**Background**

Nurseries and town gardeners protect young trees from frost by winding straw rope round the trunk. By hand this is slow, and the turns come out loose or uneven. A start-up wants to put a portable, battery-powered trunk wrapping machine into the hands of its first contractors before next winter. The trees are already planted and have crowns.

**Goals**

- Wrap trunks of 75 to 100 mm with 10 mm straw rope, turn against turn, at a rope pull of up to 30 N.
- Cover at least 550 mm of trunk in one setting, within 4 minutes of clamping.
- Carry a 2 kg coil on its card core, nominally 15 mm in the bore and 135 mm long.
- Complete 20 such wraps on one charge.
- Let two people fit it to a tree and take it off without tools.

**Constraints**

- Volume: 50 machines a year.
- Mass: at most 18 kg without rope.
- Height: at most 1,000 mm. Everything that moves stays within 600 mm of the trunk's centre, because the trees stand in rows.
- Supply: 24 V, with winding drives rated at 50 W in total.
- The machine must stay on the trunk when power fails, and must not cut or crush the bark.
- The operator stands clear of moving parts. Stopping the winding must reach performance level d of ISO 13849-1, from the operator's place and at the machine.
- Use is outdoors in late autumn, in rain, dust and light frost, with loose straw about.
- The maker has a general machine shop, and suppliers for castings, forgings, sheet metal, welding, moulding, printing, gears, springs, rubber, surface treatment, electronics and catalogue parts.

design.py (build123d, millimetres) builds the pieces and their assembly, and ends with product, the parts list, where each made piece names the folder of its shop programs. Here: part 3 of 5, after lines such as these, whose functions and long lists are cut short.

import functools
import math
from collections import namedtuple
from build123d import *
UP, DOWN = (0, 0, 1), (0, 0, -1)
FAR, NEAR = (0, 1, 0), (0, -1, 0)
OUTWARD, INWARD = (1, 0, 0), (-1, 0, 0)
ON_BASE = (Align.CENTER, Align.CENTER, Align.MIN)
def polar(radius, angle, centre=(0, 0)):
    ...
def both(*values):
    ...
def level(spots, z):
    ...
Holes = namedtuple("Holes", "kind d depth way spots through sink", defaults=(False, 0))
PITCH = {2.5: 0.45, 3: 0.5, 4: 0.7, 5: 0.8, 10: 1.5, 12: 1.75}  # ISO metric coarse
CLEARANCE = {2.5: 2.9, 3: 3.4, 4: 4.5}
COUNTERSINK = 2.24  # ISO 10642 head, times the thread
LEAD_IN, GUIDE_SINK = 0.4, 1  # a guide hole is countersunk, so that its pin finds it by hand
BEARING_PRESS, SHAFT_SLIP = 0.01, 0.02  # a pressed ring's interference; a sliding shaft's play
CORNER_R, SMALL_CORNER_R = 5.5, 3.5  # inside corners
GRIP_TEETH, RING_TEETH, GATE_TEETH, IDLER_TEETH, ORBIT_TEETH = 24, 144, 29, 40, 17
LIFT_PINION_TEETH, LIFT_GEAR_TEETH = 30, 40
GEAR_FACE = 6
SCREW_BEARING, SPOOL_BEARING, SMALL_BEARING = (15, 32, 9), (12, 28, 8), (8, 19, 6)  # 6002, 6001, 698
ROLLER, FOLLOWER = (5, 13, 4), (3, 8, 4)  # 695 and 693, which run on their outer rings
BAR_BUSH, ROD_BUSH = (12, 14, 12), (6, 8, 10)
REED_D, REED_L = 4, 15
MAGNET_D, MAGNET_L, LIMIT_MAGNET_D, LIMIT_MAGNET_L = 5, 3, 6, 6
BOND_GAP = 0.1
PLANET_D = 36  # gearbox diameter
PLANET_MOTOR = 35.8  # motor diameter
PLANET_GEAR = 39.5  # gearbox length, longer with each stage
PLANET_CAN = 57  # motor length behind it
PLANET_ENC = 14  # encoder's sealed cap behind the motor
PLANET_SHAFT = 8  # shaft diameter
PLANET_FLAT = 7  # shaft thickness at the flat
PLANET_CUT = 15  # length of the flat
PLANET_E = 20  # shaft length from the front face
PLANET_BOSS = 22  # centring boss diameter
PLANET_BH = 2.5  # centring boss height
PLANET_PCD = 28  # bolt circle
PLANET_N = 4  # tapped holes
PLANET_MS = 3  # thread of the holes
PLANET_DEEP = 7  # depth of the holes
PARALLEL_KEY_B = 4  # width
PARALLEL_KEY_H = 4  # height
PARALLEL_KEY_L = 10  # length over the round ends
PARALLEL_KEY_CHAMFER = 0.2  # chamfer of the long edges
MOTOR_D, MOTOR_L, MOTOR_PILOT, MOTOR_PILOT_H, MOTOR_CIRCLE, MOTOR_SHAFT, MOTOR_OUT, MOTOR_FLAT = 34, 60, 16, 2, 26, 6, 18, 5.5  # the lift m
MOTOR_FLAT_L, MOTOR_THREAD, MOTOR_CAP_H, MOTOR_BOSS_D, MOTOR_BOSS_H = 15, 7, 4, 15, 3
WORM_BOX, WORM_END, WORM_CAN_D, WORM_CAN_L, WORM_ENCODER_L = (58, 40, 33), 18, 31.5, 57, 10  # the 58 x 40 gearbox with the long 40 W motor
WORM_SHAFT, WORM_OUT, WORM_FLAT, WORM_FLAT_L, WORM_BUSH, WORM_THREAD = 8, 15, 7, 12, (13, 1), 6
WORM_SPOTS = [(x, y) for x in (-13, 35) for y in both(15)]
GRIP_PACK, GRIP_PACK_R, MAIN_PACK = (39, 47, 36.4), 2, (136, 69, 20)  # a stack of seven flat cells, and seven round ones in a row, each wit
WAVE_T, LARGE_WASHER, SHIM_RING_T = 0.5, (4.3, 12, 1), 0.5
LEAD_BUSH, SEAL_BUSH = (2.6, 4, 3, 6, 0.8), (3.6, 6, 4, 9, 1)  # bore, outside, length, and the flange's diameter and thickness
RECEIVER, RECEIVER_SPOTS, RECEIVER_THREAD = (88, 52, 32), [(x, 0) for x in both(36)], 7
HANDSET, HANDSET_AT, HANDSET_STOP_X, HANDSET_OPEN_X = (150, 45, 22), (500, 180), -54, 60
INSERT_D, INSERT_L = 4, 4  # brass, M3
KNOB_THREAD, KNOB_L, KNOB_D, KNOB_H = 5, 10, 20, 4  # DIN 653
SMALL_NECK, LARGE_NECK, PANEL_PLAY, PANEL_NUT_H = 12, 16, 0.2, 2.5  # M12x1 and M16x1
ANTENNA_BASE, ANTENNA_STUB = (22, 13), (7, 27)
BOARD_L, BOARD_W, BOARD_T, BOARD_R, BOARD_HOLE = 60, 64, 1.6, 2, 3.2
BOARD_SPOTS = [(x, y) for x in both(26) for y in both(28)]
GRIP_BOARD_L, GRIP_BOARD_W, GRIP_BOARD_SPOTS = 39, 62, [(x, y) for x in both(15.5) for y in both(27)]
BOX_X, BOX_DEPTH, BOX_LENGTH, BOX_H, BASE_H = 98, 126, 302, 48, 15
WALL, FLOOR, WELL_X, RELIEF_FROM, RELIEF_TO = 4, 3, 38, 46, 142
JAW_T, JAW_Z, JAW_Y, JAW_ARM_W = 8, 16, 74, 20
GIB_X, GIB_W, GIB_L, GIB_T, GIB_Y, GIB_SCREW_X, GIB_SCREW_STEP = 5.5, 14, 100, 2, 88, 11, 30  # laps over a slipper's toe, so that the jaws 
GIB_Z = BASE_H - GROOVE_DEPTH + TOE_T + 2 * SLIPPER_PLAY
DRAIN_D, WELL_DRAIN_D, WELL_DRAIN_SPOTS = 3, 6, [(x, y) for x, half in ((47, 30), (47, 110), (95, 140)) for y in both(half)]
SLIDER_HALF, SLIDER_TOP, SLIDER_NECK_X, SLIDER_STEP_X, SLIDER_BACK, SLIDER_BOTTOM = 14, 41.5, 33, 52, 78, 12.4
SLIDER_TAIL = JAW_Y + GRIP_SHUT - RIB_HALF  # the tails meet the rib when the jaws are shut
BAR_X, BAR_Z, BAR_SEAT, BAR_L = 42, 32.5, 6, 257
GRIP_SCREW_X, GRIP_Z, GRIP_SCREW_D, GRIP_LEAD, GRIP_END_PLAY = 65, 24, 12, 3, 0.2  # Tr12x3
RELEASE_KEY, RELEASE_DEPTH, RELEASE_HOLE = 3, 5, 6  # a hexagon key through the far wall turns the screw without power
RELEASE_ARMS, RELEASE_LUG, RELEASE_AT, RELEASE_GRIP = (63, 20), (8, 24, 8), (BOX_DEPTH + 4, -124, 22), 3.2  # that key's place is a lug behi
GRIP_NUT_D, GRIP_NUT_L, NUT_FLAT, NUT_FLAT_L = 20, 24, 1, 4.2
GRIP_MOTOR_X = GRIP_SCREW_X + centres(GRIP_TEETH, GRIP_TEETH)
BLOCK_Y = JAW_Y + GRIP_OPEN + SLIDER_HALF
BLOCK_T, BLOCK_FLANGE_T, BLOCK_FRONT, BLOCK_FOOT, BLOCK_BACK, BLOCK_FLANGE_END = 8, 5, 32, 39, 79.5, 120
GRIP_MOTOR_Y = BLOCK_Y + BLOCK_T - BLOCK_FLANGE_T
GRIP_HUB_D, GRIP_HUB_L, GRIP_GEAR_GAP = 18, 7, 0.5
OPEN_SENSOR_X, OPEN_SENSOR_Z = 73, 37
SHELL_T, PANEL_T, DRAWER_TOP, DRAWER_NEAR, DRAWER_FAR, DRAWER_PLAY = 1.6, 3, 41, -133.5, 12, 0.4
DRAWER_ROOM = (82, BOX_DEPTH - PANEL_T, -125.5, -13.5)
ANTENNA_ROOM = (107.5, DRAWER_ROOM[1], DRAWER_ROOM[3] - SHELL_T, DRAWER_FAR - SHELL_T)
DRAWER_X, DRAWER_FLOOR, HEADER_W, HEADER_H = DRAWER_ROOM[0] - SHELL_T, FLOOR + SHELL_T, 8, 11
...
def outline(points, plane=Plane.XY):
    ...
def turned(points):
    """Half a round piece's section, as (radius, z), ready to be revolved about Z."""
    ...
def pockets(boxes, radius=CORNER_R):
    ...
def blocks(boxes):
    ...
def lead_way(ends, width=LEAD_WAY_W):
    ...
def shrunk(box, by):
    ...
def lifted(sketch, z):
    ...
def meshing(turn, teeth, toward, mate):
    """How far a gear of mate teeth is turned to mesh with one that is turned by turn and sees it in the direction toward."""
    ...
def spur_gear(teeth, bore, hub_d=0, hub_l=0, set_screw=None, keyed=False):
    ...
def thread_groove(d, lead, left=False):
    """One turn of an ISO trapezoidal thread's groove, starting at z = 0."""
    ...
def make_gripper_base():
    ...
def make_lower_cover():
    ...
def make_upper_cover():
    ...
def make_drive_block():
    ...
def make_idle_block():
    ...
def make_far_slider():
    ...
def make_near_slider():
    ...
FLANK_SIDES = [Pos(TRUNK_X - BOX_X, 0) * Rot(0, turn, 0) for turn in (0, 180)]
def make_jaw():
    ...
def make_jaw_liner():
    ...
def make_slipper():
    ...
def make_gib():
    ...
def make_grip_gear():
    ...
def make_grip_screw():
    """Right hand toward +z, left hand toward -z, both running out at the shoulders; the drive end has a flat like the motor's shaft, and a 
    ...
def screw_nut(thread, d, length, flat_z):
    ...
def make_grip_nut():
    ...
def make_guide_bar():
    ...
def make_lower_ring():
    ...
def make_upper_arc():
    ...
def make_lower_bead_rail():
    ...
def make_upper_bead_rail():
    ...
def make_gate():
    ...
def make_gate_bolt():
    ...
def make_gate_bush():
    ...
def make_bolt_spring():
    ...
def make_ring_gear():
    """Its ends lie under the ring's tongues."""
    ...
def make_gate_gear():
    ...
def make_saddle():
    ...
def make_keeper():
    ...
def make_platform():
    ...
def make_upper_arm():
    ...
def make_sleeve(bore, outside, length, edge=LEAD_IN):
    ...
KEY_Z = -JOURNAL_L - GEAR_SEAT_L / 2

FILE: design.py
def make_lift_screw():
    r, journal, seat, e = LIFT_SCREW_D / 2, SCREW_BEARING[0] / 2, GEAR_SEAT_D / 2, LEAD_IN
    low, top = -JOURNAL_L - GEAR_SEAT_L - END_THREAD_L, THREAD_L + JOURNAL_L + END_THREAD_L
    with BuildPart() as screw:
        revolve(turned([(0, low), (seat - 1, low), (seat, low + 1), (seat, -JOURNAL_L), (journal - e, -JOURNAL_L), (journal, e - JOURNAL_L), (journal, 0), (r, 0), (r, THREAD_L), (journal, THREAD_L),
                        (journal, THREAD_L + JOURNAL_L - e), (journal - e, THREAD_L + JOURNAL_L), (seat, THREAD_L + JOURNAL_L), (seat, top - 1), (seat - 1, top), (0, top)]), Axis.Z)
        with BuildSketch(Plane.YZ.offset(seat - KEY_SEAT)):
            with Locations((0, KEY_Z)):
                SlotOverall(PARALLEL_KEY_L, PARALLEL_KEY_B, rotation=90)
        extrude(amount=PARALLEL_KEY_B, mode=Mode.SUBTRACT)
        with Locations(*[Location((0, 0, LIFT_LEAD * k), 90) for k in range(-1, math.ceil(THREAD_L / LIFT_LEAD) + 1)]):  # runs out at both shoulders
            add(thread_groove(LIFT_SCREW_D, LIFT_LEAD), mode=Mode.SUBTRACT)
    return screw.part


def make_lift_nut():
    return screw_nut(LIFT_SCREW_D, LIFT_NUT_D, LIFT_NUT_L, CARRIAGE_MID)


def make_lift_gear():
    return spur_gear(LIFT_GEAR_TEETH, GEAR_SEAT_D, LIFT_HUB_D, LIFT_HUB_L, keyed=True)


def make_lift_pinion():
    return spur_gear(LIFT_PINION_TEETH, MOTOR_SHAFT, PINION_HUB_D, PINION_HUB_L, LIFT_PINION_SCREW)


def make_guide_rod():
    with BuildPart() as rod:
        with BuildSketch():
            Circle((ROD_D - ROD_SLIP) / 2)
            Circle(ROD_BORE / 2, mode=Mode.SUBTRACT)
        extrude(amount=ROD_L)
    return rod.part


def make_carriage():
    with BuildPart() as carriage:
        with Locations((CARRIAGE_FRONT, 0, 0)):
            Box(CARRIAGE_BACK - CARRIAGE_FRONT, CARRIAGE_W, CARRIAGE_H, align=(Align.MIN, Align.CENTER, Align.MIN))
        drill(*CARRIAGE_HOLES)
    return carriage.part


def make_tube_holder():
    with BuildPart() as holder:
        with Locations((HOLDER_FRONT, HOLDER_BACK, 0)):
            Box(CARRIAGE_BACK - HOLDER_FRONT, HOLDER_W, CARRIAGE_H, align=(Align.MIN, Align.MAX, Align.MIN))
        with Locations((HOLDER_FRONT, TUBE_Y, CARRIAGE_MID)):
            Box(CARRIAGE_BACK - HOLDER_FRONT, HOLDER_W, HOLDER_SLOT, align=(Align.MIN, Align.MAX, Align.CENTER), mode=Mode.SUBTRACT)
        drill(*HOLDER_HOLES)
    return holder.part


TUBE_SECTION = [(TUBE_BORE / 2, 0), (TUBE_D / 2 - LEAD_IN, 0), (TUBE_D / 2, LEAD_IN), (TUBE_D / 2, TUBE_L), (TUBE_SPIGOT_D / 2, TUBE_L), (TUBE_SPIGOT_D / 2, TUBE_L + TUBE_SPIGOT_L),
                (TUBE_BORE / 2, TUBE_L + TUBE_SPIGOT_L)]


def make_rope_tube():
    with BuildPart() as tube:
        revolve(turned(TUBE_SECTION), Axis.Z)
        fillet(tube.edges().filter_by(GeomType.CIRCLE).group_by(SortBy.RADIUS)[0], TUBE_MOUTH_R)
        drill(TUBE_WINDOW)
    return tube.part


DRAG_TOP = DRAG_HEAD_T + DRAG_FITTED - DRAG_TRAVEL
DRAG_SECTION = [(0, -DRAG_L), (DRAG_D / 2, -DRAG_L), (DRAG_D / 2, 0), (DRAG_HEAD_D / 2, 0), (DRAG_HEAD_D / 2, DRAG_HEAD_T), (DRAG_GUIDE_D / 2, DRAG_HEAD_T),
                (DRAG_GUIDE_D / 2, DRAG_TOP - LEAD_IN), (DRAG_GUIDE_D / 2 - LEAD_IN, DRAG_TOP), (0, DRAG_TOP)]


SHOE_THREAD, SHOE_RELIEF = [Holes(kind, d, depth, DOWN, [(0, 0, DRAG_TOP)]) for kind, d, depth in (("tapped", PULL_THREAD, PULL_THREAD_L + 1.5), ("drilled", CLEARANCE[PULL_THREAD], PULL_RUN_OUT + PITCH[PULL_THREAD]))]
PULL_SECTION = [(0, -PULL_THREAD_L), (PULL_THREAD / 2 - LEAD_IN, -PULL_THREAD_L), (PULL_THREAD / 2, LEAD_IN - PULL_THREAD_L), (PULL_THREAD / 2, 0), (PULL_STEM_D / 2, 0), (PULL_STEM_D / 2, PULL_STEM_L),
                (PULL_D / 2 - LEAD_IN, PULL_STEM_L), (PULL_D / 2, PULL_STEM_L + LEAD_IN), (PULL_D / 2, PULL_STEM_L + PULL_T), (0, PULL_STEM_L + PULL_T)]


def make_rope_shoe():
    with BuildPart() as shoe:
        revolve(turned(DRAG_SECTION), Axis.Z)
        fillet(shoe.faces().sort_by(Axis.Z)[0].edges(), DRAG_NOSE_R)
        drill(SHOE_THREAD, SHOE_RELIEF)
    return shoe.part


def make_shoe_knob():
    with BuildPart() as knob:
        revolve(turned(PULL_SECTION), Axis.Z)
    return knob.part


def make_shoe_spring():
    return make_washer(DRAG_SPRING_D - 2 * DRAG_WIRE, DRAG_SPRING_D, DRAG_FITTED)


FUNNEL_HOLE = TUBE_SPIGOT_D + BOND_GAP
FUNNEL_SLOPE = math.atan2(FUNNEL_L, (FUNNEL_D - FUNNEL_FLAT_D) / 2)


def make_funnel():
    """Its inside runs from the flat at z = 0 out to the mouth."""
    knee, lip = FUNNEL_FLAT_D / 2, FUNNEL_D / 2
    with BuildPart() as funnel:
        revolve(turned([(FUNNEL_HOLE / 2, 0), (knee, 0), (lip, FUNNEL_L), polar(FUNNEL_T, math.degrees(FUNNEL_SLOPE) - 90, (lip, FUNNEL_L)),
                        (knee + FUNNEL_T * math.tan(FUNNEL_SLOPE / 2), -FUNNEL_T), (FUNNEL_HOLE / 2, -FUNNEL_T)]), Axis.Z)
        fillet(funnel.edges().filter_by(GeomType.CIRCLE).sort_by(SortBy.RADIUS)[-2:], FUNNEL_RIM_R)
    return funnel.part


# ================================================================ Orbit drive
def plate_outline():
    with BuildSketch() as plan:
        add(outline(PLATE_OUTLINE))
        fillet(plan.vertices(), SMALL_CORNER_R)
        with Locations(WORM_AT):
            Circle(PINION_WINDOW_D / 2, mode=Mode.SUBTRACT)
    return plan.sketch


def make_drive_plate():
    with BuildPart() as plate:
        extrude(plate_outline(), amount=PLATE_T, dir=UP)
        drill(*PLATE_HOLES)
    return plate.part


def make_orbit_pinion():
    return spur_gear(ORBIT_TEETH, WORM_SHAFT, ORBIT_HUB_D, ORBIT_HUB_L, ORBIT_PINION_SCREW)


def make_idler_gear():
    return spur_gear(IDLER_TEETH, SMALL_BEARING[1] - BEARING_PRESS)


IDLER_STUD_R, IDLER_STUD_L = (SMALL_BEARING[0] - SHAFT_SLIP) / 2, GEAR_FACE + SHIM_T + PLATE_T - STUD_DRAW  # ends short, so that its screw clamps bearing, shim and plate
IDLER_STUD_SECTION = [(0, -STUD_HEAD_T), (SHIM_D / 2, -STUD_HEAD_T), (SHIM_D / 2, 0), (IDLER_STUD_R, 0), (IDLER_STUD_R, IDLER_STUD_L - LEAD_IN), (IDLER_STUD_R - LEAD_IN, IDLER_STUD_L), (0, IDLER_STUD_L)]
IDLER_STUD_THREAD = Holes("tapped", 4, 8, DOWN, [(0, 0, IDLER_STUD_L)])


def make_idler_stud():
    with BuildPart() as stud:
        revolve(turned(IDLER_STUD_SECTION), Axis.Z)
        drill(IDLER_STUD_THREAD)
    return stud.part


# ================================================================ Spool pin
PIN_TOP, PIN_END, PIN_SEAT_R = ARM_T - PIN_SHOULDER + PIN_H, -PIN_SEAT_L - PIN_END_L, (SPOOL_BEARING[0] + BEARING_PRESS) / 2
PIN_SECTION = [(0, PIN_END), (PIN_THREAD_D / 2 - 1, PIN_END), (PIN_THREAD_D / 2, PIN_END + 1), (PIN_THREAD_D / 2, -PIN_SEAT_L), (PIN_SEAT_R - LEAD_IN, -PIN_SEAT_L), (PIN_SEAT_R, LEAD_IN - PIN_SEAT_L),
               (PIN_SEAT_R, 0), (PIN_D / 2, 0), (PIN_D / 2, PIN_TOP - LEAD_IN), (PIN_D / 2 - LEAD_IN, PIN_TOP), (0, PIN_TOP)]


def spool_key_slot():
    with BuildSketch(Plane.YZ.offset(SPOOL_KEY_BACK)) as slot:
        with Locations((0, SPOOL_KEY_Z + SPOOL_KEY_L / 2)):
            SlotCenterToCenter(SPOOL_KEY_L, SPOOL_KEY_T + 2 * BOND_GAP, rotation=90)
    return slot.sketch


def make_spool_pin():
    with BuildPart() as pin:
        revolve(turned(PIN_SECTION), Axis.Z)
        with Locations((PIN_FLAT + PIN_D / 2, 0, -PIN_SEAT_L)):
            Box(PIN_D, PIN_D, PIN_FLAT_L, align=ON_BASE, mode=Mode.SUBTRACT)  # drives the brake disc
        extrude(spool_key_slot(), amount=PIN_D, dir=OUTWARD, mode=Mode.SUBTRACT)
    return pin.part


def spool_key_outline():
    """x runs out from the pin's axis, and y up from the key's foot."""
    back = FINGER_R - FINGER_W
    return outline([(SPOOL_KEY_BACK, 0), (SPOOL_FOOT_R, 0), (SPOOL_FOOT_R, SPOOL_FOOT_H), (SPOOL_EDGE_R, SPOOL_FOOT_H), (SPOOL_EDGE_R, SPOOL_EDGE_H), (FINGER_R, FINGER_ROOT),
                    (FINGER_R, BARB_H), (BARB_R, BARB_H), (BARB_R, BARB_H + 2), (FINGER_R - 0.5, SPOOL_KEY_L), (back, SPOOL_KEY_L), (back, FINGER_ROOT + FINGER_W), (SPOOL_KEY_BACK, FINGER_ROOT)])


def make_spool_key():
    with BuildPart() as key:
        extrude(spool_key_outline(), amount=SPOOL_KEY_T / 2, both=True)
    return key.part


def annulus(bore, outside):
    with BuildSketch() as ring:
        Circle(outside / 2)
        Circle(bore / 2, mode=Mode.SUBTRACT)
    return ring.sketch


def make_washer(bore, outside, thickness):
    with BuildPart() as washer:
        extrude(annulus(bore, outside), amount=thickness)
    return washer.part


def make_brake_plate():
    with BuildPart() as plate:
        extrude(annulus(BRAKE_PLATE_BORE, BRAKE_D), amount=BRAKE_PLATE_T)
        drill(BRAKE_SCREWS)
    return plate.part


def make_felt_washer():
    return make_washer(BRAKE_PLATE_BORE, BRAKE_D, FELT_T)


def make_brake_disc():
    play = 0.12
    with BuildPart() as disc:
        with BuildSketch():
            add(annulus(SPOOL_BEARING[0] + 2 * play, BRAKE_D))
            with Locations((PIN_FLAT + play, 0)):
                Rectangle(PIN_FLAT, PIN_D, align=(Align.MIN, Align.CENTER))
        extrude(amount=BRAKE_DISC_T)
    return disc.part


def make_brake_spring():
    return make_washer(SPRING_D - 2 * SPRING_WIRE, SPRING_D, SPRING_FITTED)


# ================================================================ Printed covers: origin as the platform's
def add_ears(spots):
    with Locations(*level(spots, -EAR_T)):
        Cylinder(EAR_D / 2, EAR_T, align=ON_BASE)
        Hole(CLEARANCE[4] / 2, 2 * EAR_T)


def make_gear_guard():
    def section(t):
        return outline([(GUARD_NEAR + t, 0), (GUARD_NEAR + t, t - GUARD_KNEE), (GUARD_FLOOR_Y + t / 2, t - GUARD_DEPTH), (ARM_W / 2 - t, t - GUARD_DEPTH), (ARM_W / 2 - t, 0)], Plane.YZ)

    with BuildPart() as guard:
        extrude(section(0), amount=GUARD_END, dir=OUTWARD)
        with Locations(*[(x, y + 3 * (x < GUARD_END), -EAR_T) if x < GUARD_END else (x - 3, y, -EAR_T) for x, y in GUARD_SPOTS]):
            Box(EAR_D, EAR_D, EAR_T, align=ON_BASE)
        add_ears(GUARD_SPOTS)
        extrude(section(SHELL_T), amount=GUARD_END - SHELL_T, dir=OUTWARD, mode=Mode.SUBTRACT)
        with Locations((*WORM_AT, -GUARD_DEPTH - BLISTER_H)):  # room for the orbit pinion and its shaft
            Cylinder(BLISTER_D / 2, BLISTER_H, align=ON_BASE)
            with Locations((0, 0, SHELL_T)):
                Cylinder(BLISTER_D / 2 - SHELL_T, 2 * BLISTER_H, align=ON_BASE, mode=Mode.SUBTRACT)
            Hole(DRAIN_D / 2, SHELL_T + 1)
        Cylinder(GUARD_R, 2 * GUARD_LIP_DROP, mode=Mode.SUBTRACT)
        Cylinder(GUARD_LIP_R, 4 * GUARD_DEPTH, mode=Mode.SUBTRACT)
        for side, place in BRACKET_PLACES.items():  # the brackets close its two sides
            extrude(place * blocks([(0, BRACKET_BACK + 1, *sorted((-side * (ROLLER[1] / 2 + 1), side * ARM_W)))]), amount=2 * GUARD_DEPTH, both=True, mode=Mode.SUBTRACT)
        window = blocks([(REST_X - 1, REST_FACE, REST_Y[0] - 1, SMALL_BEARING[1] / 2 + 1), shrunk((REST_FACE, REST_BACK, *REST_Y), -1)])
        extrude(Rot(0, 0, REST_ANGLE) * window, amount=-REST_H, mode=Mode.SUBTRACT)
    return guard.part


def make_control_tray():
    x0, x1, floor = DISC_X - TRAY_L / 2, DISC_X + TRAY_L / 2, TRAY_WALL - TRAY_DEPTH
    wing_neck = (TRAY_WING[0], x1, 0, TRAY_NEAR + 2 * TRAY_R)
    with BuildPart() as tray:
        extrude(pockets([(x0, x1, TRAY_NEAR, TRAY_FAR)], TRAY_R), amount=-TRAY_DEPTH)
        fillet(tray.faces().sort_by(Axis.Z)[0].edges(), TRAY_WALL)
        extrude(pockets([TRAY_WING, wing_neck], WING_R), amount=-TRAY_DEPTH)
        with Locations((WING_SPOT[0], WING_SPOT[1] + EAR_D / 2, -EAR_T)):
            Box(EAR_D, EAR_D, EAR_T, align=ON_BASE)
        for x, y in TRAY_SPOTS:
            with Locations((DISC_X, y, -EAR_T)):
                Box(2 * abs(x - DISC_X), EAR_D, EAR_T, align=ON_BASE)
        add_ears([*TRAY_SPOTS, WING_SPOT])
        with Locations(facing(STOP_AT, FAR)):
            Cylinder(SNOUT_D / 2, SNOUT_L + 1, align=ON_BASE)
            with Locations((0, 0, TRAY_WALL)):
                Cylinder(SNOUT_D / 2 - SHELL_T, SNOUT_L + 1, align=ON_BASE, mode=Mode.SUBTRACT)
        extrude(pockets([(x0 + TRAY_WALL, x1 - TRAY_WALL, TRAY_NEAR + TRAY_WALL, TRAY_FAR - TRAY_WALL)], TRAY_R - TRAY_WALL), amount=floor, mode=Mode.SUBTRACT)
        extrude(pockets([shrunk(box, TRAY_WALL) for box in (TRAY_WING, wing_neck)], WING_R - TRAY_WALL), amount=floor, mode=Mode.SUBTRACT)
        with Locations(*level(MAIN_BOARD_SPOTS, floor)):
            Cylinder(TRAY_STUD_D / 2, TRAY_STUD_H, align=ON_BASE)
        drill(Holes("drilled", TRAY_PILOT, TRAY_PILOT_L, DOWN, level(MAIN_BOARD_SPOTS, floor + TRAY_STUD_H)),
              Holes("drilled", DRAIN_D, TRAY_WALL, DOWN, [(*TRAY_DRAIN_AT, floor)]),
              Holes("drilled", CLEARANCE[3], TRAY_WALL, DOWN, [(MAIN_RECEIVER_AT[0] + x, MAIN_RECEIVER_AT[1] + y, floor) for x, y in RECEIVER_SPOTS]),
              Holes("drilled", SMALL_NECK + 2 * PANEL_PLAY, TRAY_WALL, NEAR, [MAIN_SOCKET_AT]),
              Holes("drilled", LARGE_NECK + 2 * PANEL_PLAY, TRAY_WALL, NEAR, [MAIN_SWITCH_AT, STOP_AT]),
              Holes("drilled", SMALL_NECK + 2 * PANEL_PLAY, TRAY_WALL, INWARD, [MAIN_ANTENNA_AT]))
    return tray.part


def make_battery_lid():
    with BuildPart() as lid:
        with BuildSketch():
            with Locations((DISC_X, MAIN_PACK_Y)):
                RectangleRounded(LID_L, LID_W, TRAY_R)
            for x, y in LID_SPOTS:
                with Locations((DISC_X, y)):
                    Rectangle(2 * abs(x - DISC_X), EAR_D)
        extrude(amount=-EAR_T)
        add_ears(LID_SPOTS)
        with BuildSketch():
            with Locations((DISC_X, MAIN_PACK_Y)):
                RectangleRounded(MAIN_PACK[0] + 0.6, MAIN_PACK[1] + 0.6, CORNER_R)
        extrude(amount=POCKET_DEPTH - MAIN_PACK[2], mode=Mode.SUBTRACT)
    return lid.part

def make_drawer():
    """Holds a gripper's pack and board, and carries its antenna, switch and socket; its origin is the gripper's."""
    rooms, rib_y = (DRAWER_ROOM, ANTENNA_ROOM), GRIP_PACK_AT[1] + GRIP_PACK[1] / 2 + 0.3
    (width, thickness, height), flange_h = LEAD_SEAL, 2 * (FLANGE_Z - FLOOR - 1)
    with BuildPart() as drawer:
        extrude(lifted(blocks([*[shrunk(room, -SHELL_T) for room in rooms], (DRAWER_ROOM[1], BOX_DEPTH, DRAWER_NEAR, DRAWER_FAR)]), FLOOR), amount=DRAWER_TOP - FLOOR)
        extrude(lifted(blocks(HEADERS), DRAWER_TOP), amount=-HEADER_H)
        extrude(lifted(blocks([(BOX_DEPTH, BOX_DEPTH + DRAWER_FLANGE_T, DRAWER_NEAR - FLANGE_OUT, DRAWER_FAR + FLANGE_OUT)]), FLANGE_Z), amount=flange_h / 2, both=True)
        with Locations(RELEASE_AT):
            Box(*RELEASE_LUG, align=(Align.CENTER, Align.MIN, Align.CENTER))
        extrude(lifted(blocks(rooms), DRAWER_FLOOR), amount=DRAWER_TOP, mode=Mode.SUBTRACT)
        extrude(lifted(blocks([(*DRAWER_ROOM[:2], rib_y, rib_y + SHELL_T)]), DRAWER_FLOOR), amount=PACK_RIB_H)
        with Locations(*level(GRIP_STUD_SPOTS, DRAWER_FLOOR)):
            Cylinder(STUD_D / 2, STUD_H, align=ON_BASE)
        with Locations(*level(DRAWER_LID_SPOTS, DRAWER_TOP)):
            Cylinder(COLLAR_D / 2, DRAWER_LID_Z - DRAWER_TOP, align=ON_BASE)
        with Locations((*LEAD_SEAL_AT, DRAWER_TOP)):
            Box(width, thickness, 2 * height, mode=Mode.SUBTRACT)
            Box(width - 2 * LEAD_SEAL_LIP, HEADER_W, 2 * (height - LEAD_SEAL_LIP), mode=Mode.SUBTRACT)
        drill(Holes("drilled", TRAY_PILOT, STUD_PILOT_L, DOWN, level(GRIP_STUD_SPOTS, GRIP_BOARD_Z)),
              Holes("drilled", INSERT_D, INSERT_L + 2, DOWN, level(DRAWER_LID_SPOTS, DRAWER_LID_Z)),
              Holes("drilled", CLEARANCE[3], DRAWER_FLANGE_T, OUTWARD, DRAWER_SPOTS),
              Holes("drilled", RELEASE_GRIP, RELEASE_LUG[1], FAR, [RELEASE_AT], True),
              Holes("drilled", SMALL_NECK + 2 * PANEL_PLAY, PANEL_T, INWARD, [GRIP_ANTENNA_AT, GRIP_SOCKET_AT]),
              Holes("drilled", LARGE_NECK + 2 * PANEL_PLAY, PANEL_T, INWARD, [GRIP_SWITCH_AT]))
    return drawer.part


def drawer_lid_outline():
    with BuildSketch() as plan:
        add(blocks([(DRAWER_X, BOX_DEPTH, DRAWER_NEAR, HEADERS[1][3]), (ANTENNA_ROOM[0] - SHELL_T, BOX_DEPTH, DRAWER_NEAR, DRAWER_FAR)]))
        fillet(plan.vertices(), 1)
    return plan.sketch


def make_drawer_lid():
    with BuildPart() as lid:
        extrude(drawer_lid_outline(), amount=DRAWER_LID_T, dir=UP)
        drill(DRAWER_LID_SCREWS)
    return lid.part


def gasket_outline():
    """A mat under the whole lid, which also holds the pack down; it is notched round the collars."""
    with BuildSketch() as plan:
        add(drawer_lid_outline())
        for (x, y), way in zip(DRAWER_LID_SPOTS, (-1, -1, 1)):
            add(lead_way([(x, y), (x, y + way * HEADER_W / 2)], COLLAR_D + 0.2), mode=Mode.SUBTRACT)
    return plan.sketch


def make_drawer_gasket():
    with BuildPart() as gasket:
        extrude(gasket_outline(), amount=GASKET_T, dir=UP)
    return gasket.part


def lead_seal_outline():
    """It is wider than its slot by the two slits, which shut when it is pushed in."""
    width, _, height = LEAD_SEAL
    with BuildSketch() as plan:
        Rectangle(width + 2 * SLIT_W, height)
        for x, d in LEAD_SEAL_HOLES.values():
            with Locations((x, 0)):
                Circle(d / 2, mode=Mode.SUBTRACT)
                Rectangle(SLIT_W, height, align=(Align.CENTER, Align.MIN), mode=Mode.SUBTRACT)
    return plan.sketch


def make_lead_seal():
    with BuildPart() as seal:
        extrude(lead_seal_outline(), amount=LEAD_SEAL[1] / 2, both=True)
    return seal.part


def bare_board(length, width, spots):
    with BuildPart() as board:
        with BuildSketch():
            RectangleRounded(length, width, BOARD_R)
            with Locations(*spots):
                Circle(BOARD_HOLE / 2, mode=Mode.SUBTRACT)
        extrude(amount=BOARD_T)
    return board.part


def make_control_board():
    return bare_board(BOARD_L, BOARD_W, BOARD_SPOTS)


def make_gripper_board():
    return bare_board(GRIP_BOARD_L, GRIP_BOARD_W, GRIP_BOARD_SPOTS)


# ================================================================ Bought parts
SOCKET_KEY = {2.5: 2, 3: 2.5, 4: 3}
CAP_HEAD = {2.5: 4.5, 3: 5.5, 4: 7}


def cut_socket(across, top, depth):
    with BuildSketch(Plane.XY.offset(top), mode=Mode.PRIVATE) as socket:
        RegularPolygon(across / 2, 6, major_radius=False)
    extrude(socket.sketch, amount=-depth, mode=Mode.SUBTRACT)


@functools.cache
def make_cap_screw(d, length):
    with BuildPart() as screw:
        revolve(turned([(0, -length), (0.4 * d, -length), (d / 2, 0.1 * d - length), (d / 2, 0), (CAP_HEAD[d] / 2, 0), (CAP_HEAD[d] / 2, 0.9 * d), (CAP_HEAD[d] / 2 - 0.1 * d, d), (0, d)]), Axis.Z)
        cut_socket(SOCKET_KEY[d], d, 0.55 * d)
    return screw.part


@functools.cache
def make_countersunk_screw(d, length):
    head = COUNTERSINK * d / 2
    with BuildPart() as screw:
        revolve(turned([(0, -length), (0.4 * d, -length), (d / 2, 0.1 * d - length), (d / 2, d / 2 - head), (head, 0), (0, 0)]), Axis.Z)
        cut_socket(SOCKET_KEY[d] - 0.5, 0, 0.44 * d)
    return screw.part


@functools.cache
def make_set_screw(d, length):
    with BuildPart() as screw:
        revolve(turned([(0, -length), (0.38 * d, -length), (d / 2, 0.12 * d - length), (d / 2, 0), (0, 0)]), Axis.Z)
        cut_socket(d / 2, 0, max(1.9, d / 3))
    return screw.part


def make_button_screw(d, length):
    head, height = 0.95 * d, 0.55 * d
    with BuildPart() as screw:
        revolve(turned([(0, -length), (0.4 * d, -length), (d / 2, 0.1 * d - length), (d / 2, 0), (head, 0), (head, 0.3), (0.75 * head, 0.7 * height), (d / 2, height), (0, height)]), Axis.Z)
        cut_socket(SOCKET_KEY[d] - 0.5, height, 0.35 * d)
    return screw.part


def make_hollow_screw(d, length):
    """A set screw whose socket goes right through."""
    with BuildPart() as screw:
        revolve(turned([(0, -length), (d / 2 - 0.8, -length), (d / 2, 0.8 - length), (d / 2, 0), (0, 0)]), Axis.Z)
        cut_socket(d / 2, 0, length)
    return screw.part


def make_insert():
    with BuildPart() as insert:
        extrude(annulus(3, INSERT_D), amount=-INSERT_L)
    return insert.part


def make_thumb_screw():
    with BuildPart() as screw:
        Cylinder(KNOB_D / 2, KNOB_H, align=ON_BASE)
        chamfer(screw.edges().filter_by(GeomType.CIRCLE), LEAD_IN)
        Cylinder(KNOB_THREAD / 2, KNOB_L, align=(Align.CENTER, Align.CENTER, Align.MAX))
    return screw.part


def make_bullet_pin():
    d, length = GATE_PIN
    with BuildPart() as pin:
        revolve(turned([(0, 0), (d / 2 - LEAD_IN, 0), (d / 2, LEAD_IN), (d / 2, length - GATE_PIN_NOSE), (d / 8, length), (0, length)]), Axis.Z)
    return pin.part


def make_tapping_screw(d=2.9, length=9.5):
    with BuildPart() as screw:
        revolve(turned([(0, -length), (0.1 * d, -length), (d / 2, 0.8 * d - length), (d / 2, 0), (2.75, 0), (2.75, 1.4), (1.8, 2.4), (0, 2.4)]), Axis.Z)
    return screw.part


@functools.cache
def make_dowel(d, length):
    with BuildPart() as pin:
        Cylinder(d / 2, length, align=ON_BASE)
        chamfer(pin.edges().filter_by(GeomType.CIRCLE), min(0.1 * d, 0.6))
    return pin.part


def make_cylinder(d, length):
    with BuildPart() as cylinder:
        Cylinder(d / 2, length, align=ON_BASE)
    return cylinder.part


def make_nut(d, across, height, collar=0):
    with BuildPart() as nut:
        with BuildSketch():
            RegularPolygon(across / 2, 6, major_radius=False)
        extrude(amount=height)
        if collar:
            Cylinder(across / 2 - 0.5, height + collar, align=ON_BASE)
        Hole(d / 2)
    return nut.part


RING_SHARE, SEAL_STEP = 0.16, 0.3  # a bearing ring's wall, as a share of outside less bore


@functools.cache
def make_inner_ring(bore, outside, width):
    return make_washer(bore, bore + 2 * RING_SHARE * (outside - bore), width)


@functools.cache
def make_outer_ring(bore, outside, width):
    wall = RING_SHARE * (outside - bore)
    with BuildPart() as ring:
        extrude(annulus(outside - 2 * wall, outside), amount=width)
        extrude(lifted(annulus(bore + 2 * wall + 0.1, outside), SEAL_STEP), amount=width - 2 * SEAL_STEP)
    return ring.part


def make_planet_gearbox():
    with BuildPart() as box:
        with Locations((0, 0, -PLANET_GEAR / 2)):
            Cylinder(PLANET_D / 2, PLANET_GEAR)
        chamfer(box.edges(), 0.4)
        with BuildSketch(Plane.XY.offset(-PLANET_DEEP - 1), Plane.XY.offset(2 - PLANET_GEAR)):
            Circle(PLANET_D / 2)
            Circle(PLANET_D / 2 - 0.4, mode=Mode.SUBTRACT)
        extrude(amount=0.5, mode=Mode.SUBTRACT)  # joints of front cover, ring gear and motor flange
        with Locations((0, 0, PLANET_BH / 2)):
            Cylinder(PLANET_BOSS / 2, PLANET_BH)
        with PolarLocations(PLANET_PCD / 2, PLANET_N, 45):
            Cylinder(PLANET_MS / 2, 2 * PLANET_DEEP, mode=Mode.SUBTRACT)
        Cylinder(PLANET_SHAFT / 2 + 0.1, 2 * PLANET_DEEP, mode=Mode.SUBTRACT)
    return box.part


def make_planet_motor():
    end = -PLANET_GEAR - PLANET_CAN
    with BuildPart() as motor:
        with Locations((0, 0, end + PLANET_CAN / 2)):
            Cylinder(PLANET_MOTOR / 2, PLANET_CAN)
        fillet(motor.edges().group_by(Axis.Z)[0], PLANET_MOTOR * 0.03)
        with Locations((0, 0, end + PLANET_CAN * 0.45)):
            Cylinder(PLANET_MOTOR / 2 + 0.08, PLANET_CAN * 0.6)  # flux ring rolled round the can
        with Locations((0, 0, end - PLANET_ENC / 2)):
            Cylinder(PLANET_MOTOR * 0.45, PLANET_ENC)  # the lead is potted into this cap
    return motor.part


def make_planet_shaft():
    with BuildPart() as shaft:
        with Locations((0, 0, (PLANET_E - PLANET_DEEP) / 2)):
            Cylinder(PLANET_SHAFT / 2, PLANET_E + PLANET_DEEP)
        chamfer(shaft.edges().group_by(Axis.Z)[-1], 0.4)
        with Locations((PLANET_FLAT, 0, PLANET_E - PLANET_CUT / 2)):
            Box(PLANET_SHAFT, PLANET_SHAFT, PLANET_CUT, mode=Mode.SUBTRACT)  # the flat
    return shaft.part


def make_parallel_key_key():
    with BuildPart() as key:
        with BuildSketch():
            SlotOverall(PARALLEL_KEY_L, PARALLEL_KEY_B)
        extrude(amount=PARALLEL_KEY_H)
        chamfer(key.faces().sort_by(Axis.Z)[0].edges() + key.faces().sort_by(Axis.Z)[-1].edges(), PARALLEL_KEY_CHAMFER)
    return key.part


def make_release_key():
    """The long arm points to +z, and the short one to +x."""
    with BuildPart() as key:
        for plane, length in zip((Plane.XY, Plane.YZ), RELEASE_ARMS):
            with BuildSketch(plane.offset(-RELEASE_KEY / 2)):
                RegularPolygon(RELEASE_KEY / 2, 6, major_radius=False)
            extrude(amount=length)
    return key.part


def make_lift_motor():
    """The face lies on z = 0 and the shaft points to +z."""
    r, end, pilot, boss = MOTOR_D / 2, -MOTOR_L, MOTOR_PILOT / 2, MOTOR_BOSS_D / 2
    with BuildPart() as case:
        revolve(turned([(0, MOTOR_PILOT_H), (pilot - LEAD_IN, MOTOR_PILOT_H), (pilot, MOTOR_PILOT_H - LEAD_IN), (pilot, 0), (r, 0), (r, end / 3), (r - 0.5, end / 3),
                        (r - 0.5, end + MOTOR_CAP_H), (r, end + MOTOR_CAP_H), (r, end + LEAD_IN), (r - LEAD_IN, end), (boss, end), (boss, end - MOTOR_BOSS_H + 1),
                        (boss - 1, end - MOTOR_BOSS_H), (0, end - MOTOR_BOSS_H)]), Axis.Z)
        with PolarLocations(MOTOR_CIRCLE / 2, 4, 45):
            Hole(1.5, MOTOR_THREAD)
        Hole(MOTOR_SHAFT / 2 + 0.05, 2 * MOTOR_THREAD)
    return case.part


def make_motor_shaft(d, out, flat, flat_length, inside):
    with BuildPart() as shaft:
        revolve(turned([(0, -inside), (d / 2 - 0.01, -inside), (d / 2 - 0.01, out - LEAD_IN), (d / 2 - LEAD_IN, out), (0, out)]), Axis.Z)
        with Locations((flat, 0, out - flat_length)):
            Box(d, d, out, align=ON_BASE, mode=Mode.SUBTRACT)
    return shaft.part


def make_worm_motor():
    """The gearbox stands on z = 0 with its shaft pointing down and the motor toward +x."""
    length, width, height = WORM_BOX
    with BuildPart() as motor:
        extrude(pockets([(-WORM_END, length - WORM_END, -width / 2, width / 2)], 3), amount=height)
        with Locations(facing((length - WORM_END, 0, height / 2), INWARD)):
            Cylinder(WORM_CAN_D / 2, WORM_CAN_L, align=ON_BASE)
            Cylinder(WORM_CAN_D / 2 - 2, WORM_CAN_L + WORM_ENCODER_L, align=ON_BASE)
        Cylinder(WORM_BUSH[0] / 2, 2 * WORM_BUSH[1])
        drill(Holes("tapped", 4, WORM_THREAD, UP, level(WORM_SPOTS, 0), True), Holes("drilled", WORM_SHAFT + 0.1, height - 3, UP, [(0, 0, 0)]))
    return motor.part


def make_grip_pack():
    with BuildPart() as pack:
        Box(*GRIP_PACK, align=ON_BASE)
        fillet(pack.edges().filter_by(Axis.Y), GRIP_PACK_R)
    return pack.part


def make_bush(bore, outside, length, flange, thickness):
    with BuildPart() as bush:
        revolve(turned([(bore / 2, length), (bore / 2, -thickness), (flange / 2, -thickness), (flange / 2, 0), (outside / 2, 0), (outside / 2, length)]), Axis.Z)
    return bush.part


def make_receiver():
    with BuildPart() as receiver:
        Box(*RECEIVER, align=ON_BASE)
        fillet(receiver.edges().filter_by(Axis.Z), 2)
        drill(Holes("tapped", 3, RECEIVER_THREAD, UP, level(RECEIVER_SPOTS, 0), True))
    return receiver.part


def make_handset():
    """Keys to close each gripper and to run lift and orbit each way, and apart from them a guarded one to open; a drive runs only while its key is held."""
    with BuildPart() as handset:
        Box(*HANDSET, align=ON_BASE)
        fillet(handset.edges(), 4)
        with Locations((0, 0, HANDSET[2])):
            with GridLocations(21, 20, 3, 2):
                Cylinder(7, 1.5, align=ON_BASE)
        with Locations((HANDSET_OPEN_X, 0, HANDSET[2])):
            Cylinder(10, 6, align=ON_BASE)
            with Locations((0, 0, 1.5)):
                Cylinder(8.5, 6, align=ON_BASE, mode=Mode.SUBTRACT)
    return handset.part


def make_handset_stop():
    with BuildPart() as button:
        revolve(turned([(0, 0), (7, 0), (7, 6), (14, 6), (14, 11), (11, 14), (0, 15)]), Axis.Z)
    return button.part


def make_main_pack():
    with BuildPart() as pack:
        with BuildSketch():
            RectangleRounded(*MAIN_PACK[:2], CORNER_R)
        extrude(amount=MAIN_PACK[2])
    return pack.part


# A panel fitting as its neck's diameter and length, its body's diameter and depth, and its depth over the solder tabs
Fitting = namedtuple("Fitting", "neck neck_length body_d body_depth depth")
ANTENNA, SWITCH, SOCKET = Fitting(SMALL_NECK, 9, 9, 12, 12), Fitting(LARGE_NECK, 15, 14, 26, 33), Fitting(SMALL_NECK, 14, 0, 14, 18.5)
STOP, STOP_COUPLING, STOP_BLOCKS = Fitting(LARGE_NECK, 9.5, 0, 28, 34), (20, 6), (17.3, 17.8)
TAB_X, TAB_W, TAB_T = 4, 2.8, 0.5


def add_tabs(fitting):
    with Locations(*[(x, 0, -fitting.depth) for x in both(TAB_X)]):
        Box(TAB_T, TAB_W, fitting.depth - fitting.body_depth, align=ON_BASE)


def panel_part(front, fitting, tabs=False):
    """The panel's face is z = 0."""
    neck, length, body, depth = fitting.neck / 2, fitting.neck_length, fitting.body_d / 2, fitting.body_depth
    back = [(0, -depth), (body, -depth), (body, -length)] if body else [(0, -length)]
    with BuildPart() as part:
        revolve(turned([*back, (neck, -length), (neck, 0), *front]), Axis.Z)
        if tabs:
            add_tabs(fitting)
    return part.part


def make_antenna():
    (base, foot), (stub, length) = ANTENNA_BASE, ANTENNA_STUB
    return panel_part([(base / 2, 0), (base / 2, foot - 1), (base / 2 - 1, foot), (stub / 2, foot), (stub / 2, length - 1), (stub / 2 - 1, length), (0, length)], ANTENNA)


def make_main_switch():
    return panel_part([(9, 0), (9, 1.2), (8.2, 2), (6.1, 2), (6.1, 1), (6, 1), (6, 2.3), (0, 2.3)], SWITCH, True)


def make_charging_socket():
    return panel_part([(6.9, 0), (6.9, 2), (3.15, 2), (3.15, -8), (1.2, -8), (1.2, 0), (0, 0)], SOCKET, True)  # takes a 5.5 x 2.5 plug


def make_socket_cap():
    with BuildPart() as cap:
        revolve(turned([(0, 3.5), (0, 2), (6.6, 2), (6.6, 0), (8.2, 0), (8.2, 3), (7.7, 3.5)]), Axis.Z)
    return cap.part


def make_stop_button():
    return panel_part([(10, 0), (10, 5), (6.5, 5), (6.5, 13), (15, 13), (15, 20), (13, 25), (8, 27), (0, 27)], STOP)


def make_stop_contacts():
    """They clip on the button's neck, behind the panel."""
    across, height = STOP_COUPLING
    with BuildPart() as contacts:
        with BuildSketch(Plane.XY.offset(-STOP.neck_length)):
            RectangleRounded(across, across, 2)
        extrude(amount=-height)
        with Locations((0, 0, -STOP.body_depth)):
            Box(*STOP_BLOCKS, STOP.body_depth - STOP.neck_length, align=ON_BASE)
        add_tabs(STOP)
    return contacts.part


# ================================================================ Places
GRIPPERS = [Pos(BOX_X, 0, 0), Pos(BOX_X, 0, UPPER_BOX_Z)]
PLATFORM, UPPER_ARM = ARMS = [Pos(0, 0, PLATFORM_Z), Pos(0, 0, UPPER_ARM_Z)]
BOSSES = [PLATFORM * Pos(SCREW_X, 0, ARM_T), UPPER_ARM * Pos(SCREW_X, 0, 0) * Rot(180, 0, 0)]
RING, RING_GEAR, SADDLE, UPPER_ARC = Pos(0, 0, RING_Z), Pos(0, 0, RING_Z - RING_GEAR_T), Pos(0, 0, BOX_H), Pos(0, 0, UPPER_ARC_Z)
LOWER_RAIL, UPPER_RAIL = Pos(0, 0, BEAD_Z), Pos(0, 0, BEAD_Z + TRACK_SPACING)
GATE, GATE_GEAR = RING * Rot(0, 0, 180), RING_GEAR * Rot(0, 0, 180)
CARRIAGE, LIFT_SCREW, PLATE = Pos(SCREW_X, 0, CARRIAGE_Z), Pos(SCREW_X, 0, THREAD_Z), Pos(0, 0, PLATE_Z)
TO_FAR, TO_OUT, FLIP = Rot(-90, 0, 0), Rot(0, 90, 0), Rot(180, 0, 0)  # +z becomes +y, +x and -z


def in_grippers(*places):
    return [gripper * place for gripper in GRIPPERS for place in places]


def seats(holes, place=Location()):
    """Where the heads of the screws in these holes bear."""
    return [place * facing(spot, holes.way) * Pos(0, 0, -holes.sink) for spot in holes.spots]


def bottoms(holes, place=Location()):
    """Where pins stand on the floors of these holes, pointing out of them."""
    return [place * facing(spot, holes.way) * Pos(0, 0, -holes.depth) for spot in holes.spots]


def mouths(holes, place=Location()):
    """Where pins start flush with the mouths of these holes, pointing into them."""
    return [place * facing(spot, holes.way) * FLIP for spot in holes.spots]


def on_flat(holes, flat, length, place):
    """A hub's set screw, with its tip on the shaft's flat."""
    return place * facing((flat + length, 0, holes.spots[0][2]), holes.way)


def threads(d, pitch, runs, male=False):
    return [{"male": male, "d": d, "pitch": pitch, "from": list(a), "to": list(b)} for a, b in runs]


def copies(name, count, group=0):
    return [f"{name}-{group * count + k + 1}" for k in range(count)]


def put(names, way, travel=60):
    return {"put": [names] if isinstance(names, str) else names, "from": list(way), "travel": travel}


def radial(place):
    return tuple((place * Pos(1, 0, 0)).position - place.position)


if __name__ == "__main__":
    SIDES = (1, -1)
    cover_place = Pos(0, 0, BASE_H)
    grip_gear_y = BLOCK_Y + BLOCK_T + GRIP_GEAR_GAP + GRIP_HUB_L + GEAR_FACE
    grip_screw_place = Pos(GRIP_SCREW_X, 0, GRIP_Z) * TO_FAR * Rot(0, 0, -90)
    grip_motor_place = Pos(GRIP_MOTOR_X, GRIP_MOTOR_Y, GRIP_Z) * TO_FAR
    grip_shaft_place = grip_motor_place * Rot(0, 0, -90 + 180 / GRIP_TEETH)
    grip_gear_places = [grip_screw_place * Pos(0, 0, grip_gear_y) * FLIP, grip_shaft_place * Pos(0, 0, grip_gear_y - GRIP_MOTOR_Y) * FLIP]
    grip_bearing_places = [Pos(GRIP_SCREW_X, y, GRIP_Z) * TO_FAR for y in (BLOCK_Y, -BLOCK_Y - SMALL_BEARING[2])]
    slipper_places = [Pos(0, side * JAW_Y, JAW_Z - SLIPPER_T) for side in SIDES]
    nut_y = JAW_Y + SLIDER_HALF - GRIP_NUT_L / 2
    tray_floor = TRAY_WALL - TRAY_DEPTH + TRAY_STUD_H
    idler_turn = meshing(0, RING_TEETH, IDLER_ANGLE, IDLER_TEETH)
    idler_place = Location((*IDLER_AT, IDLER_Z), idler_turn)
    orbit_pinion_place = Location((*WORM_AT, ORBIT_PINION_Z), meshing(idler_turn, IDLER_TEETH, WORM_ANGLE, ORBIT_TEETH))
    lift_pinion_turn = Rot(0, 0, meshing(0, LIFT_GEAR_TEETH, 180, LIFT_PINION_TEETH) % (360 / LIFT_PINION_TEETH) - 96)
    lift_pinion_place = PLATFORM * Pos(LIFT_MOTOR_X, 0, -LIFT_GEAR_DROP) * lift_pinion_turn * FLIP
    lift_gear_z = PLATFORM_Z - LIFT_GEAR_DROP - GEAR_FACE
    screw_bearing_places = [boss * Pos(0, 0, z) for boss in BOSSES for z in (BOSS_H - SCREW_BEARING[2], -BOSS_SPIGOT_L)]
    spool = PLATFORM * Pos(DISC_X, 0, 0)
    spool_turn = spool * Rot(0, 0, SPOOL_KEY_ANGLE)
    brake_disc_z = -BRAKE_PLATE_T - FELT_T - BRAKE_DISC_T
    spring_z = brake_disc_z - SPRING_FITTED
    tube_place = CARRIAGE * Plane((TUBE_FRONT, TUBE_Y, CARRIAGE_MID), x_dir=FAR, z_dir=OUTWARD).location
    drag_place = CARRIAGE * Pos(DRAG_X, DRAG_SEAT_Y, CARRIAGE_MID) * TO_FAR
    jaw_places = [Pos(0, JAW_Y, JAW_Z + JAW_T / 2), Pos(0, -JAW_Y, JAW_Z + JAW_T / 2) * FLIP]
    gib_places = [Pos(0, y, GIB_Z) for y in both(GIB_Y)]
    park_place = UPPER_ARM * Pos(PARK_X, 0, PARK_SEAT)
    brackets = [(PLATFORM * place, holes) for place, holes in BRACKETS]
    rest_roller = brackets[2][0] * Pos(REST_X, 0, REST_Z) * TO_OUT
    bolts = [GATE * place for place in BOLT_PLACES]
    weight_rollers = [PLATFORM * Rot(0, 0, angle) * Pos(WEIGHT_R, 0, WEIGHT_Z) * TO_OUT for angle in WEIGHT_ANGLES]
    hold_rollers = [place * Pos(HOLD_X, 0, HOLD_Z) * TO_OUT for place, _ in brackets[:2]]
    guide_seats = [place * Pos(*holes["guide"].spots[0]) for place, holes in brackets[:2]]
    follower_seats = [UPPER_ARM * Pos(*spot) for spot in level(KEEPER_PINS.spots, KEEPER_T)]
    rollers = weight_rollers + hold_rollers
    followers = [seat * Pos(0, 0, SHIM_RING_T) for seat in guide_seats] + [seat * Pos(0, 0, FOLLOWER_SPACER_L) for seat in follower_seats]
    handset_place = Pos(*HANDSET_AT)
    seal_place = UPPER_ARM * Pos(SCREW_X, 0, ARM_T - CAP_T)
    cap_place = seal_place * Pos(0, 0, CAP_SEAL_T - CAP_SEAL_SQUEEZE)
    antennas = [*in_grippers(facing(GRIP_ANTENNA_AT, INWARD)), PLATFORM * facing(MAIN_ANTENNA_AT, INWARD)]
    switches = [*in_grippers(facing(GRIP_SWITCH_AT, INWARD)), PLATFORM * facing(MAIN_SWITCH_AT, NEAR)]
    sockets = [*in_grippers(facing(GRIP_SOCKET_AT, INWARD)), PLATFORM * facing(MAIN_SOCKET_AT, NEAR)]
    stop_place = PLATFORM * facing(STOP_AT, NEAR)
    lid_place, receiver_place = Pos(0, 0, DRAWER_LID_Z), PLATFORM * Pos(*MAIN_RECEIVER_AT, TRAY_WALL - TRAY_DEPTH)
    drawer_ears = in_grippers(*[facing(spot, INWARD) * Pos(0, 0, DRAWER_FLANGE_T) for spot in DRAWER_SPOTS])
    receiver_feet = [receiver_place * facing((*spot, -TRAY_WALL), UP) for spot in RECEIVER_SPOTS]
    shell_ears = [PLATFORM * facing(spot, UP) for spot in level(SHELL_SPOTS, -EAR_T)]

    channels = [PLATFORM * Pos(0, 0, CHANNEL_DEPTH), UPPER_ARM * Pos(0, 0, ARM_T - CAP_T - CAP_CHANNEL) * FLIP]

    def behind(places):
        return [place * Pos(0, 0, -wall - PANEL_NUT_H) for place, wall in zip(places, (PANEL_T, PANEL_T, TRAY_WALL, TRAY_WALL))]

    def all_of(places, piece):
        return [place * piece for place in places]

    assembly = Compound(children=[
        *all_of(GRIPPERS, make_gripper_base()),  # Gripper base
        GRIPPERS[0] * cover_place * make_lower_cover(),  # Lower cover-1
        GRIPPERS[1] * cover_place * make_upper_cover(),  # Upper cover-1
        *all_of(in_grippers(*seats(COVER_SCREWS, cover_place)), make_cap_screw(3, 40)),  # Cover screw
        *all_of(in_grippers(*bottoms(BASE_COVER_DOWELS)), make_dowel(2, 8)),  # Cover dowel
        *all_of(seats(BASE_RIB_SCREWS, GRIPPERS[0]) + seats(BASE_RIB_SCREWS, GRIPPERS[1])[1:], make_countersunk_screw(4, 25)),  # Rib screw
        *all_of(in_grippers(Pos(0, BLOCK_Y, 0)), make_drive_block()),  # Drive block
        *all_of(in_grippers(Pos(0, -BLOCK_Y, 0)), make_idle_block()),  # Idle block
        *all_of(in_grippers(*seats(BASE_BLOCK_SCREWS)), make_countersunk_screw(4, 12)),  # Block screw
        *all_of(in_grippers(*mouths(BASE_BLOCK_DOWELS)), make_dowel(3, 8)),  # Block dowel
        *all_of(in_grippers(Pos(BAR_X, -BAR_L / 2, BAR_Z) * TO_FAR), make_guide_bar()),  # Guide bar
        *all_of(in_grippers(grip_screw_place), make_grip_screw()),  # Grip screw
        *all_of(in_grippers(*[Pos(GRIP_SCREW_X, side * nut_y - GRIP_NUT_L / 2, GRIP_Z) * TO_FAR * Rot(0, 0, -90) for side in SIDES]), make_grip_nut()),  # Grip nut
        *all_of(in_grippers(*[Pos(GRIP_SCREW_X, side * nut_y, GRIP_Z + GRIP_NUT_D / 2 - NUT_FLAT + 8) for side in SIDES]), make_set_screw(4, 8)),  # Grip nut set screw
        *all_of(in_grippers(*grip_bearing_places), make_inner_ring(*SMALL_BEARING)),  # Grip bearing inner ring
        *all_of(in_grippers(*grip_bearing_places), make_outer_ring(*SMALL_BEARING)),  # Grip bearing outer ring
        *all_of(in_grippers(Pos(0, JAW_Y, 0)), make_far_slider()),  # Far slider
        *all_of(in_grippers(Pos(0, -JAW_Y, 0)), make_near_slider()),  # Near slider
        *all_of(in_grippers(*[Pos(BAR_X, side * (JAW_Y + y) - BAR_BUSH[2] / 2, BAR_Z) * TO_FAR for side in SIDES for y in (SLIDER_HALF - BAR_BUSH[2] / 2 - 0.5, BAR_BUSH[2] / 2 + 0.5 - SLIDER_TAIL)]),
                make_sleeve(BAR_BUSH[0] + 0.04, *BAR_BUSH[1:], 0.3)),  # Bar bush
        *all_of(in_grippers(*jaw_places), make_jaw()),  # Jaw
        *all_of(in_grippers(*[jaw * side for jaw in jaw_places for side in FLANK_SIDES]), make_jaw_liner()),  # Jaw liner
        *all_of(in_grippers(*slipper_places), make_slipper()),  # Slipper
        *all_of(in_grippers(*[seat for place in slipper_places for seat in seats(SLIPPER_SCREWS, place)]), make_countersunk_screw(4, 20)),  # Jaw screw
        *all_of(in_grippers(*gib_places), make_gib()),  # Gib
        *all_of(in_grippers(*[seat for place in gib_places for seat in seats(GIB_SCREWS, place)]), make_countersunk_screw(3, 6)),  # Gib screw
        *all_of(in_grippers(grip_motor_place), make_planet_gearbox()),  # Grip motor gearbox
        *all_of(in_grippers(grip_motor_place), make_planet_motor()),  # Grip motor
        *all_of(in_grippers(grip_shaft_place), make_planet_shaft()),  # Grip motor shaft
        *all_of(in_grippers(*seats(GRIP_MOTOR_SCREWS, Pos(0, BLOCK_Y, 0))), make_cap_screw(3, 10)),  # Grip motor screw
        *all_of(in_grippers(*grip_gear_places), make_grip_gear()),  # Grip gear
        *all_of(in_grippers(*[on_flat(GRIP_GEAR_SCREW, PLANET_FLAT - PLANET_SHAFT / 2, 6, place) for place in grip_gear_places]), make_set_screw(4, 6)),  # Grip gear set screw
        *all_of(in_grippers(facing((OPEN_SENSOR_X, -BLOCK_Y - 0.5, OPEN_SENSOR_Z), FAR)), make_cylinder(REED_D, REED_L)),  # Open switch
        *all_of(in_grippers(facing((OPEN_SENSOR_X, MAGNET_L - JAW_Y - SLIDER_HALF, OPEN_SENSOR_Z), FAR)), make_cylinder(MAGNET_D, MAGNET_L)),  # Slider magnet
        GRIPPERS[1] * Pos(PARK_SENSOR_X, PARK_SENSOR_Y, PARK_SLOT_Z + REED_D / 2) * TO_FAR * make_cylinder(REED_D, REED_L),  # Parking switch-1
        *all_of(in_grippers(Pos(*GRIP_PACK_AT, DRAWER_FLOOR)), make_grip_pack()),  # Gripper battery
        *all_of(in_grippers(Pos(*RELEASE_AT) * TO_FAR * Rot(0, 0, -90) * Pos(0, 0, -RELEASE_KEY)), make_release_key()),  # Release key
        *all_of(GRIPPERS, make_drawer()),  # Drawer
        *all_of(in_grippers(lid_place), make_drawer_lid()),  # Drawer lid
        *all_of(in_grippers(lid_place * Pos(0, 0, -GASKET_T)), make_drawer_gasket()),  # Drawer gasket
        *all_of(in_grippers(*[lid_place * Pos(*spot) for spot in DRAWER_LID_SPOTS]), make_insert()),  # Lid insert
        *all_of(in_grippers(*seats(DRAWER_LID_SCREWS, lid_place)), make_countersunk_screw(3, 6)),  # Lid screw
        *all_of(in_grippers(Pos(*LEAD_SEAL_AT, DRAWER_TOP - LEAD_SEAL[2] / 2) * Rot(90, 0, 0)), make_lead_seal()),  # Lead seal
        *all_of(drawer_ears, make_washer(3.2, 7, WAVE_T)),  # Drawer washer
        *all_of([ear * Pos(0, 0, WAVE_T) for ear in drawer_ears], make_button_screw(3, 8)),  # Drawer screw
        *all_of(in_grippers(Pos(*GRIP_BOARD_AT, GRIP_BOARD_Z)), make_gripper_board()),  # Gripper board
        *all_of(in_grippers(*[Pos(*spot, GRIP_BOARD_Z + BOARD_T) for spot in GRIP_STUD_SPOTS]), make_tapping_screw(length=6.5)),  # Board screw
        PLATFORM * Location((*MAIN_BOARD_AT, tray_floor), 90) * make_control_board(),  # Control board-1
        PLATFORM * Pos(*LIFT_LEAD_AT, ARM_T) * FLIP * make_bush(*SEAL_BUSH),  # Sealing bush-1
        receiver_place * make_receiver(),  # Safety receiver-1
        *all_of(receiver_feet, make_washer(3.2, 7, WAVE_T)),  # Receiver washer
        *all_of([foot * Pos(0, 0, WAVE_T) for foot in receiver_feet], make_button_screw(3, 8)),  # Receiver screw
        handset_place * make_handset(),  # Handset-1
        handset_place * Pos(HANDSET_STOP_X, 0, HANDSET[2]) * make_handset_stop(),  # Handset emergency stop-1
        *all_of(antennas[:2], make_antenna()),  # Gripper antenna
        antennas[2] * make_antenna(),  # Antenna-1
        *all_of(switches, make_main_switch()),  # Main switch
        *all_of(sockets, make_charging_socket()),  # Charging socket
        *all_of(sockets, make_socket_cap()),  # Socket cap
        stop_place * make_stop_button(),  # Emergency stop button-1
        stop_place * make_stop_contacts(),  # Emergency stop contacts-1
        *all_of(behind(antennas) + behind(sockets), make_nut(SMALL_NECK, 15, PANEL_NUT_H)),  # Small panel nut
        *all_of(behind([*switches, stop_place]), make_nut(LARGE_NECK, 19, PANEL_NUT_H)),  # Large panel nut

        SADDLE * make_saddle(),  # Saddle-1
        *all_of(seats(SADDLE_SCREWS, SADDLE), make_cap_screw(4, 20)),  # Saddle screw
        *all_of(seats(COVER_SADDLE_SCREWS, GRIPPERS[0] * cover_place), make_countersunk_screw(4, 10)),  # Saddle foot screw
        *all_of(bottoms(COVER_SADDLE_DOWELS, GRIPPERS[0] * cover_place), make_dowel(3, 8)),  # Saddle dowel
        RING * make_lower_ring(),  # Lower ring-1
        RING_GEAR * make_ring_gear(),  # Ring gear-1
        *all_of(seats(RING_GEAR_SCREWS, RING_GEAR) + seats(RING_GEAR_END_SCREWS, RING_GEAR), make_cap_screw(2.5, 10)),  # Ring gear screw
        *all_of(bottoms(RING_MAGNET, RING), make_cylinder(MAGNET_D, MAGNET_L)),  # Index magnet
        LOWER_RAIL * make_lower_bead_rail(),  # Lower bead rail-1
        *all_of(seats(RING_RAIL_SCREWS, RING), make_cap_screw(2.5, 20)),  # Lower rail screw
        UPPER_ARC * make_upper_arc(),  # Upper arc-1
        *all_of(seats(ARC_SCREWS, UPPER_ARC), make_countersunk_screw(4, 10)),  # Arc screw
        *all_of(mouths(ARC_DOWELS, UPPER_ARC), make_dowel(3, 8)),  # Arc dowel
        UPPER_RAIL * make_upper_bead_rail(),  # Upper bead rail-1
        *all_of(seats(UPPER_RAIL_SCREWS, UPPER_RAIL), make_cap_screw(2.5, 10)),  # Upper rail screw
        *all_of(bottoms(RING_RAIL_DOWELS, RING) + bottoms(ARC_RAIL_DOWELS, UPPER_ARC), make_dowel(3, 8)),  # Rail dowel
        GATE * make_gate(),  # Gate-1
        GATE_GEAR * make_gate_gear(),  # Gate gear-1
        *all_of(seats(GATE_GEAR_SCREWS, GATE_GEAR), make_cap_screw(2.5, 10)),  # Gate gear screw
        *all_of(mouths(GATE_GEAR_DOWELS, GATE_GEAR), make_dowel(3, 8)),  # Gate gear dowel
        *all_of(mouths(RING_GATE_PINS, RING), make_bullet_pin()),  # Gate pin
        *all_of(bolts, make_gate_bolt()),  # Gate bolt
        *all_of([bolt * Pos(0, 0, BOLT_BACK) for bolt in bolts], make_bolt_spring()),  # Bolt spring
        *all_of([bolt * Pos(-BOLT_PIN_IN, 0, BOLT_PIN_AT) * TO_OUT for bolt in bolts], make_dowel(BOLT_PIN_D, BOLT_PIN_L)),  # Bolt pin
        *all_of([floor for bolt in bolts for floor in bottoms(BOLT_MAGNET, bolt)], make_cylinder(BOLT_MAGNET_D, BOLT_MAGNET_L)),  # Bolt magnet
        *all_of(bolts, make_gate_bush()),  # Gate bush
        *all_of(bottoms(RING_SWITCHES, RING), make_cylinder(REED_D, REED_L)),  # Gate switch

        PLATFORM * make_platform(),  # Platform-1
        UPPER_ARM * make_upper_arm(),  # Upper arm-1
        *all_of(ARMS, make_keeper()),  # Keeper
        *all_of([seat for arm in ARMS for seat in seats(KEEPER_SCREWS, arm)], make_countersunk_screw(4, 12)),  # Keeper screw
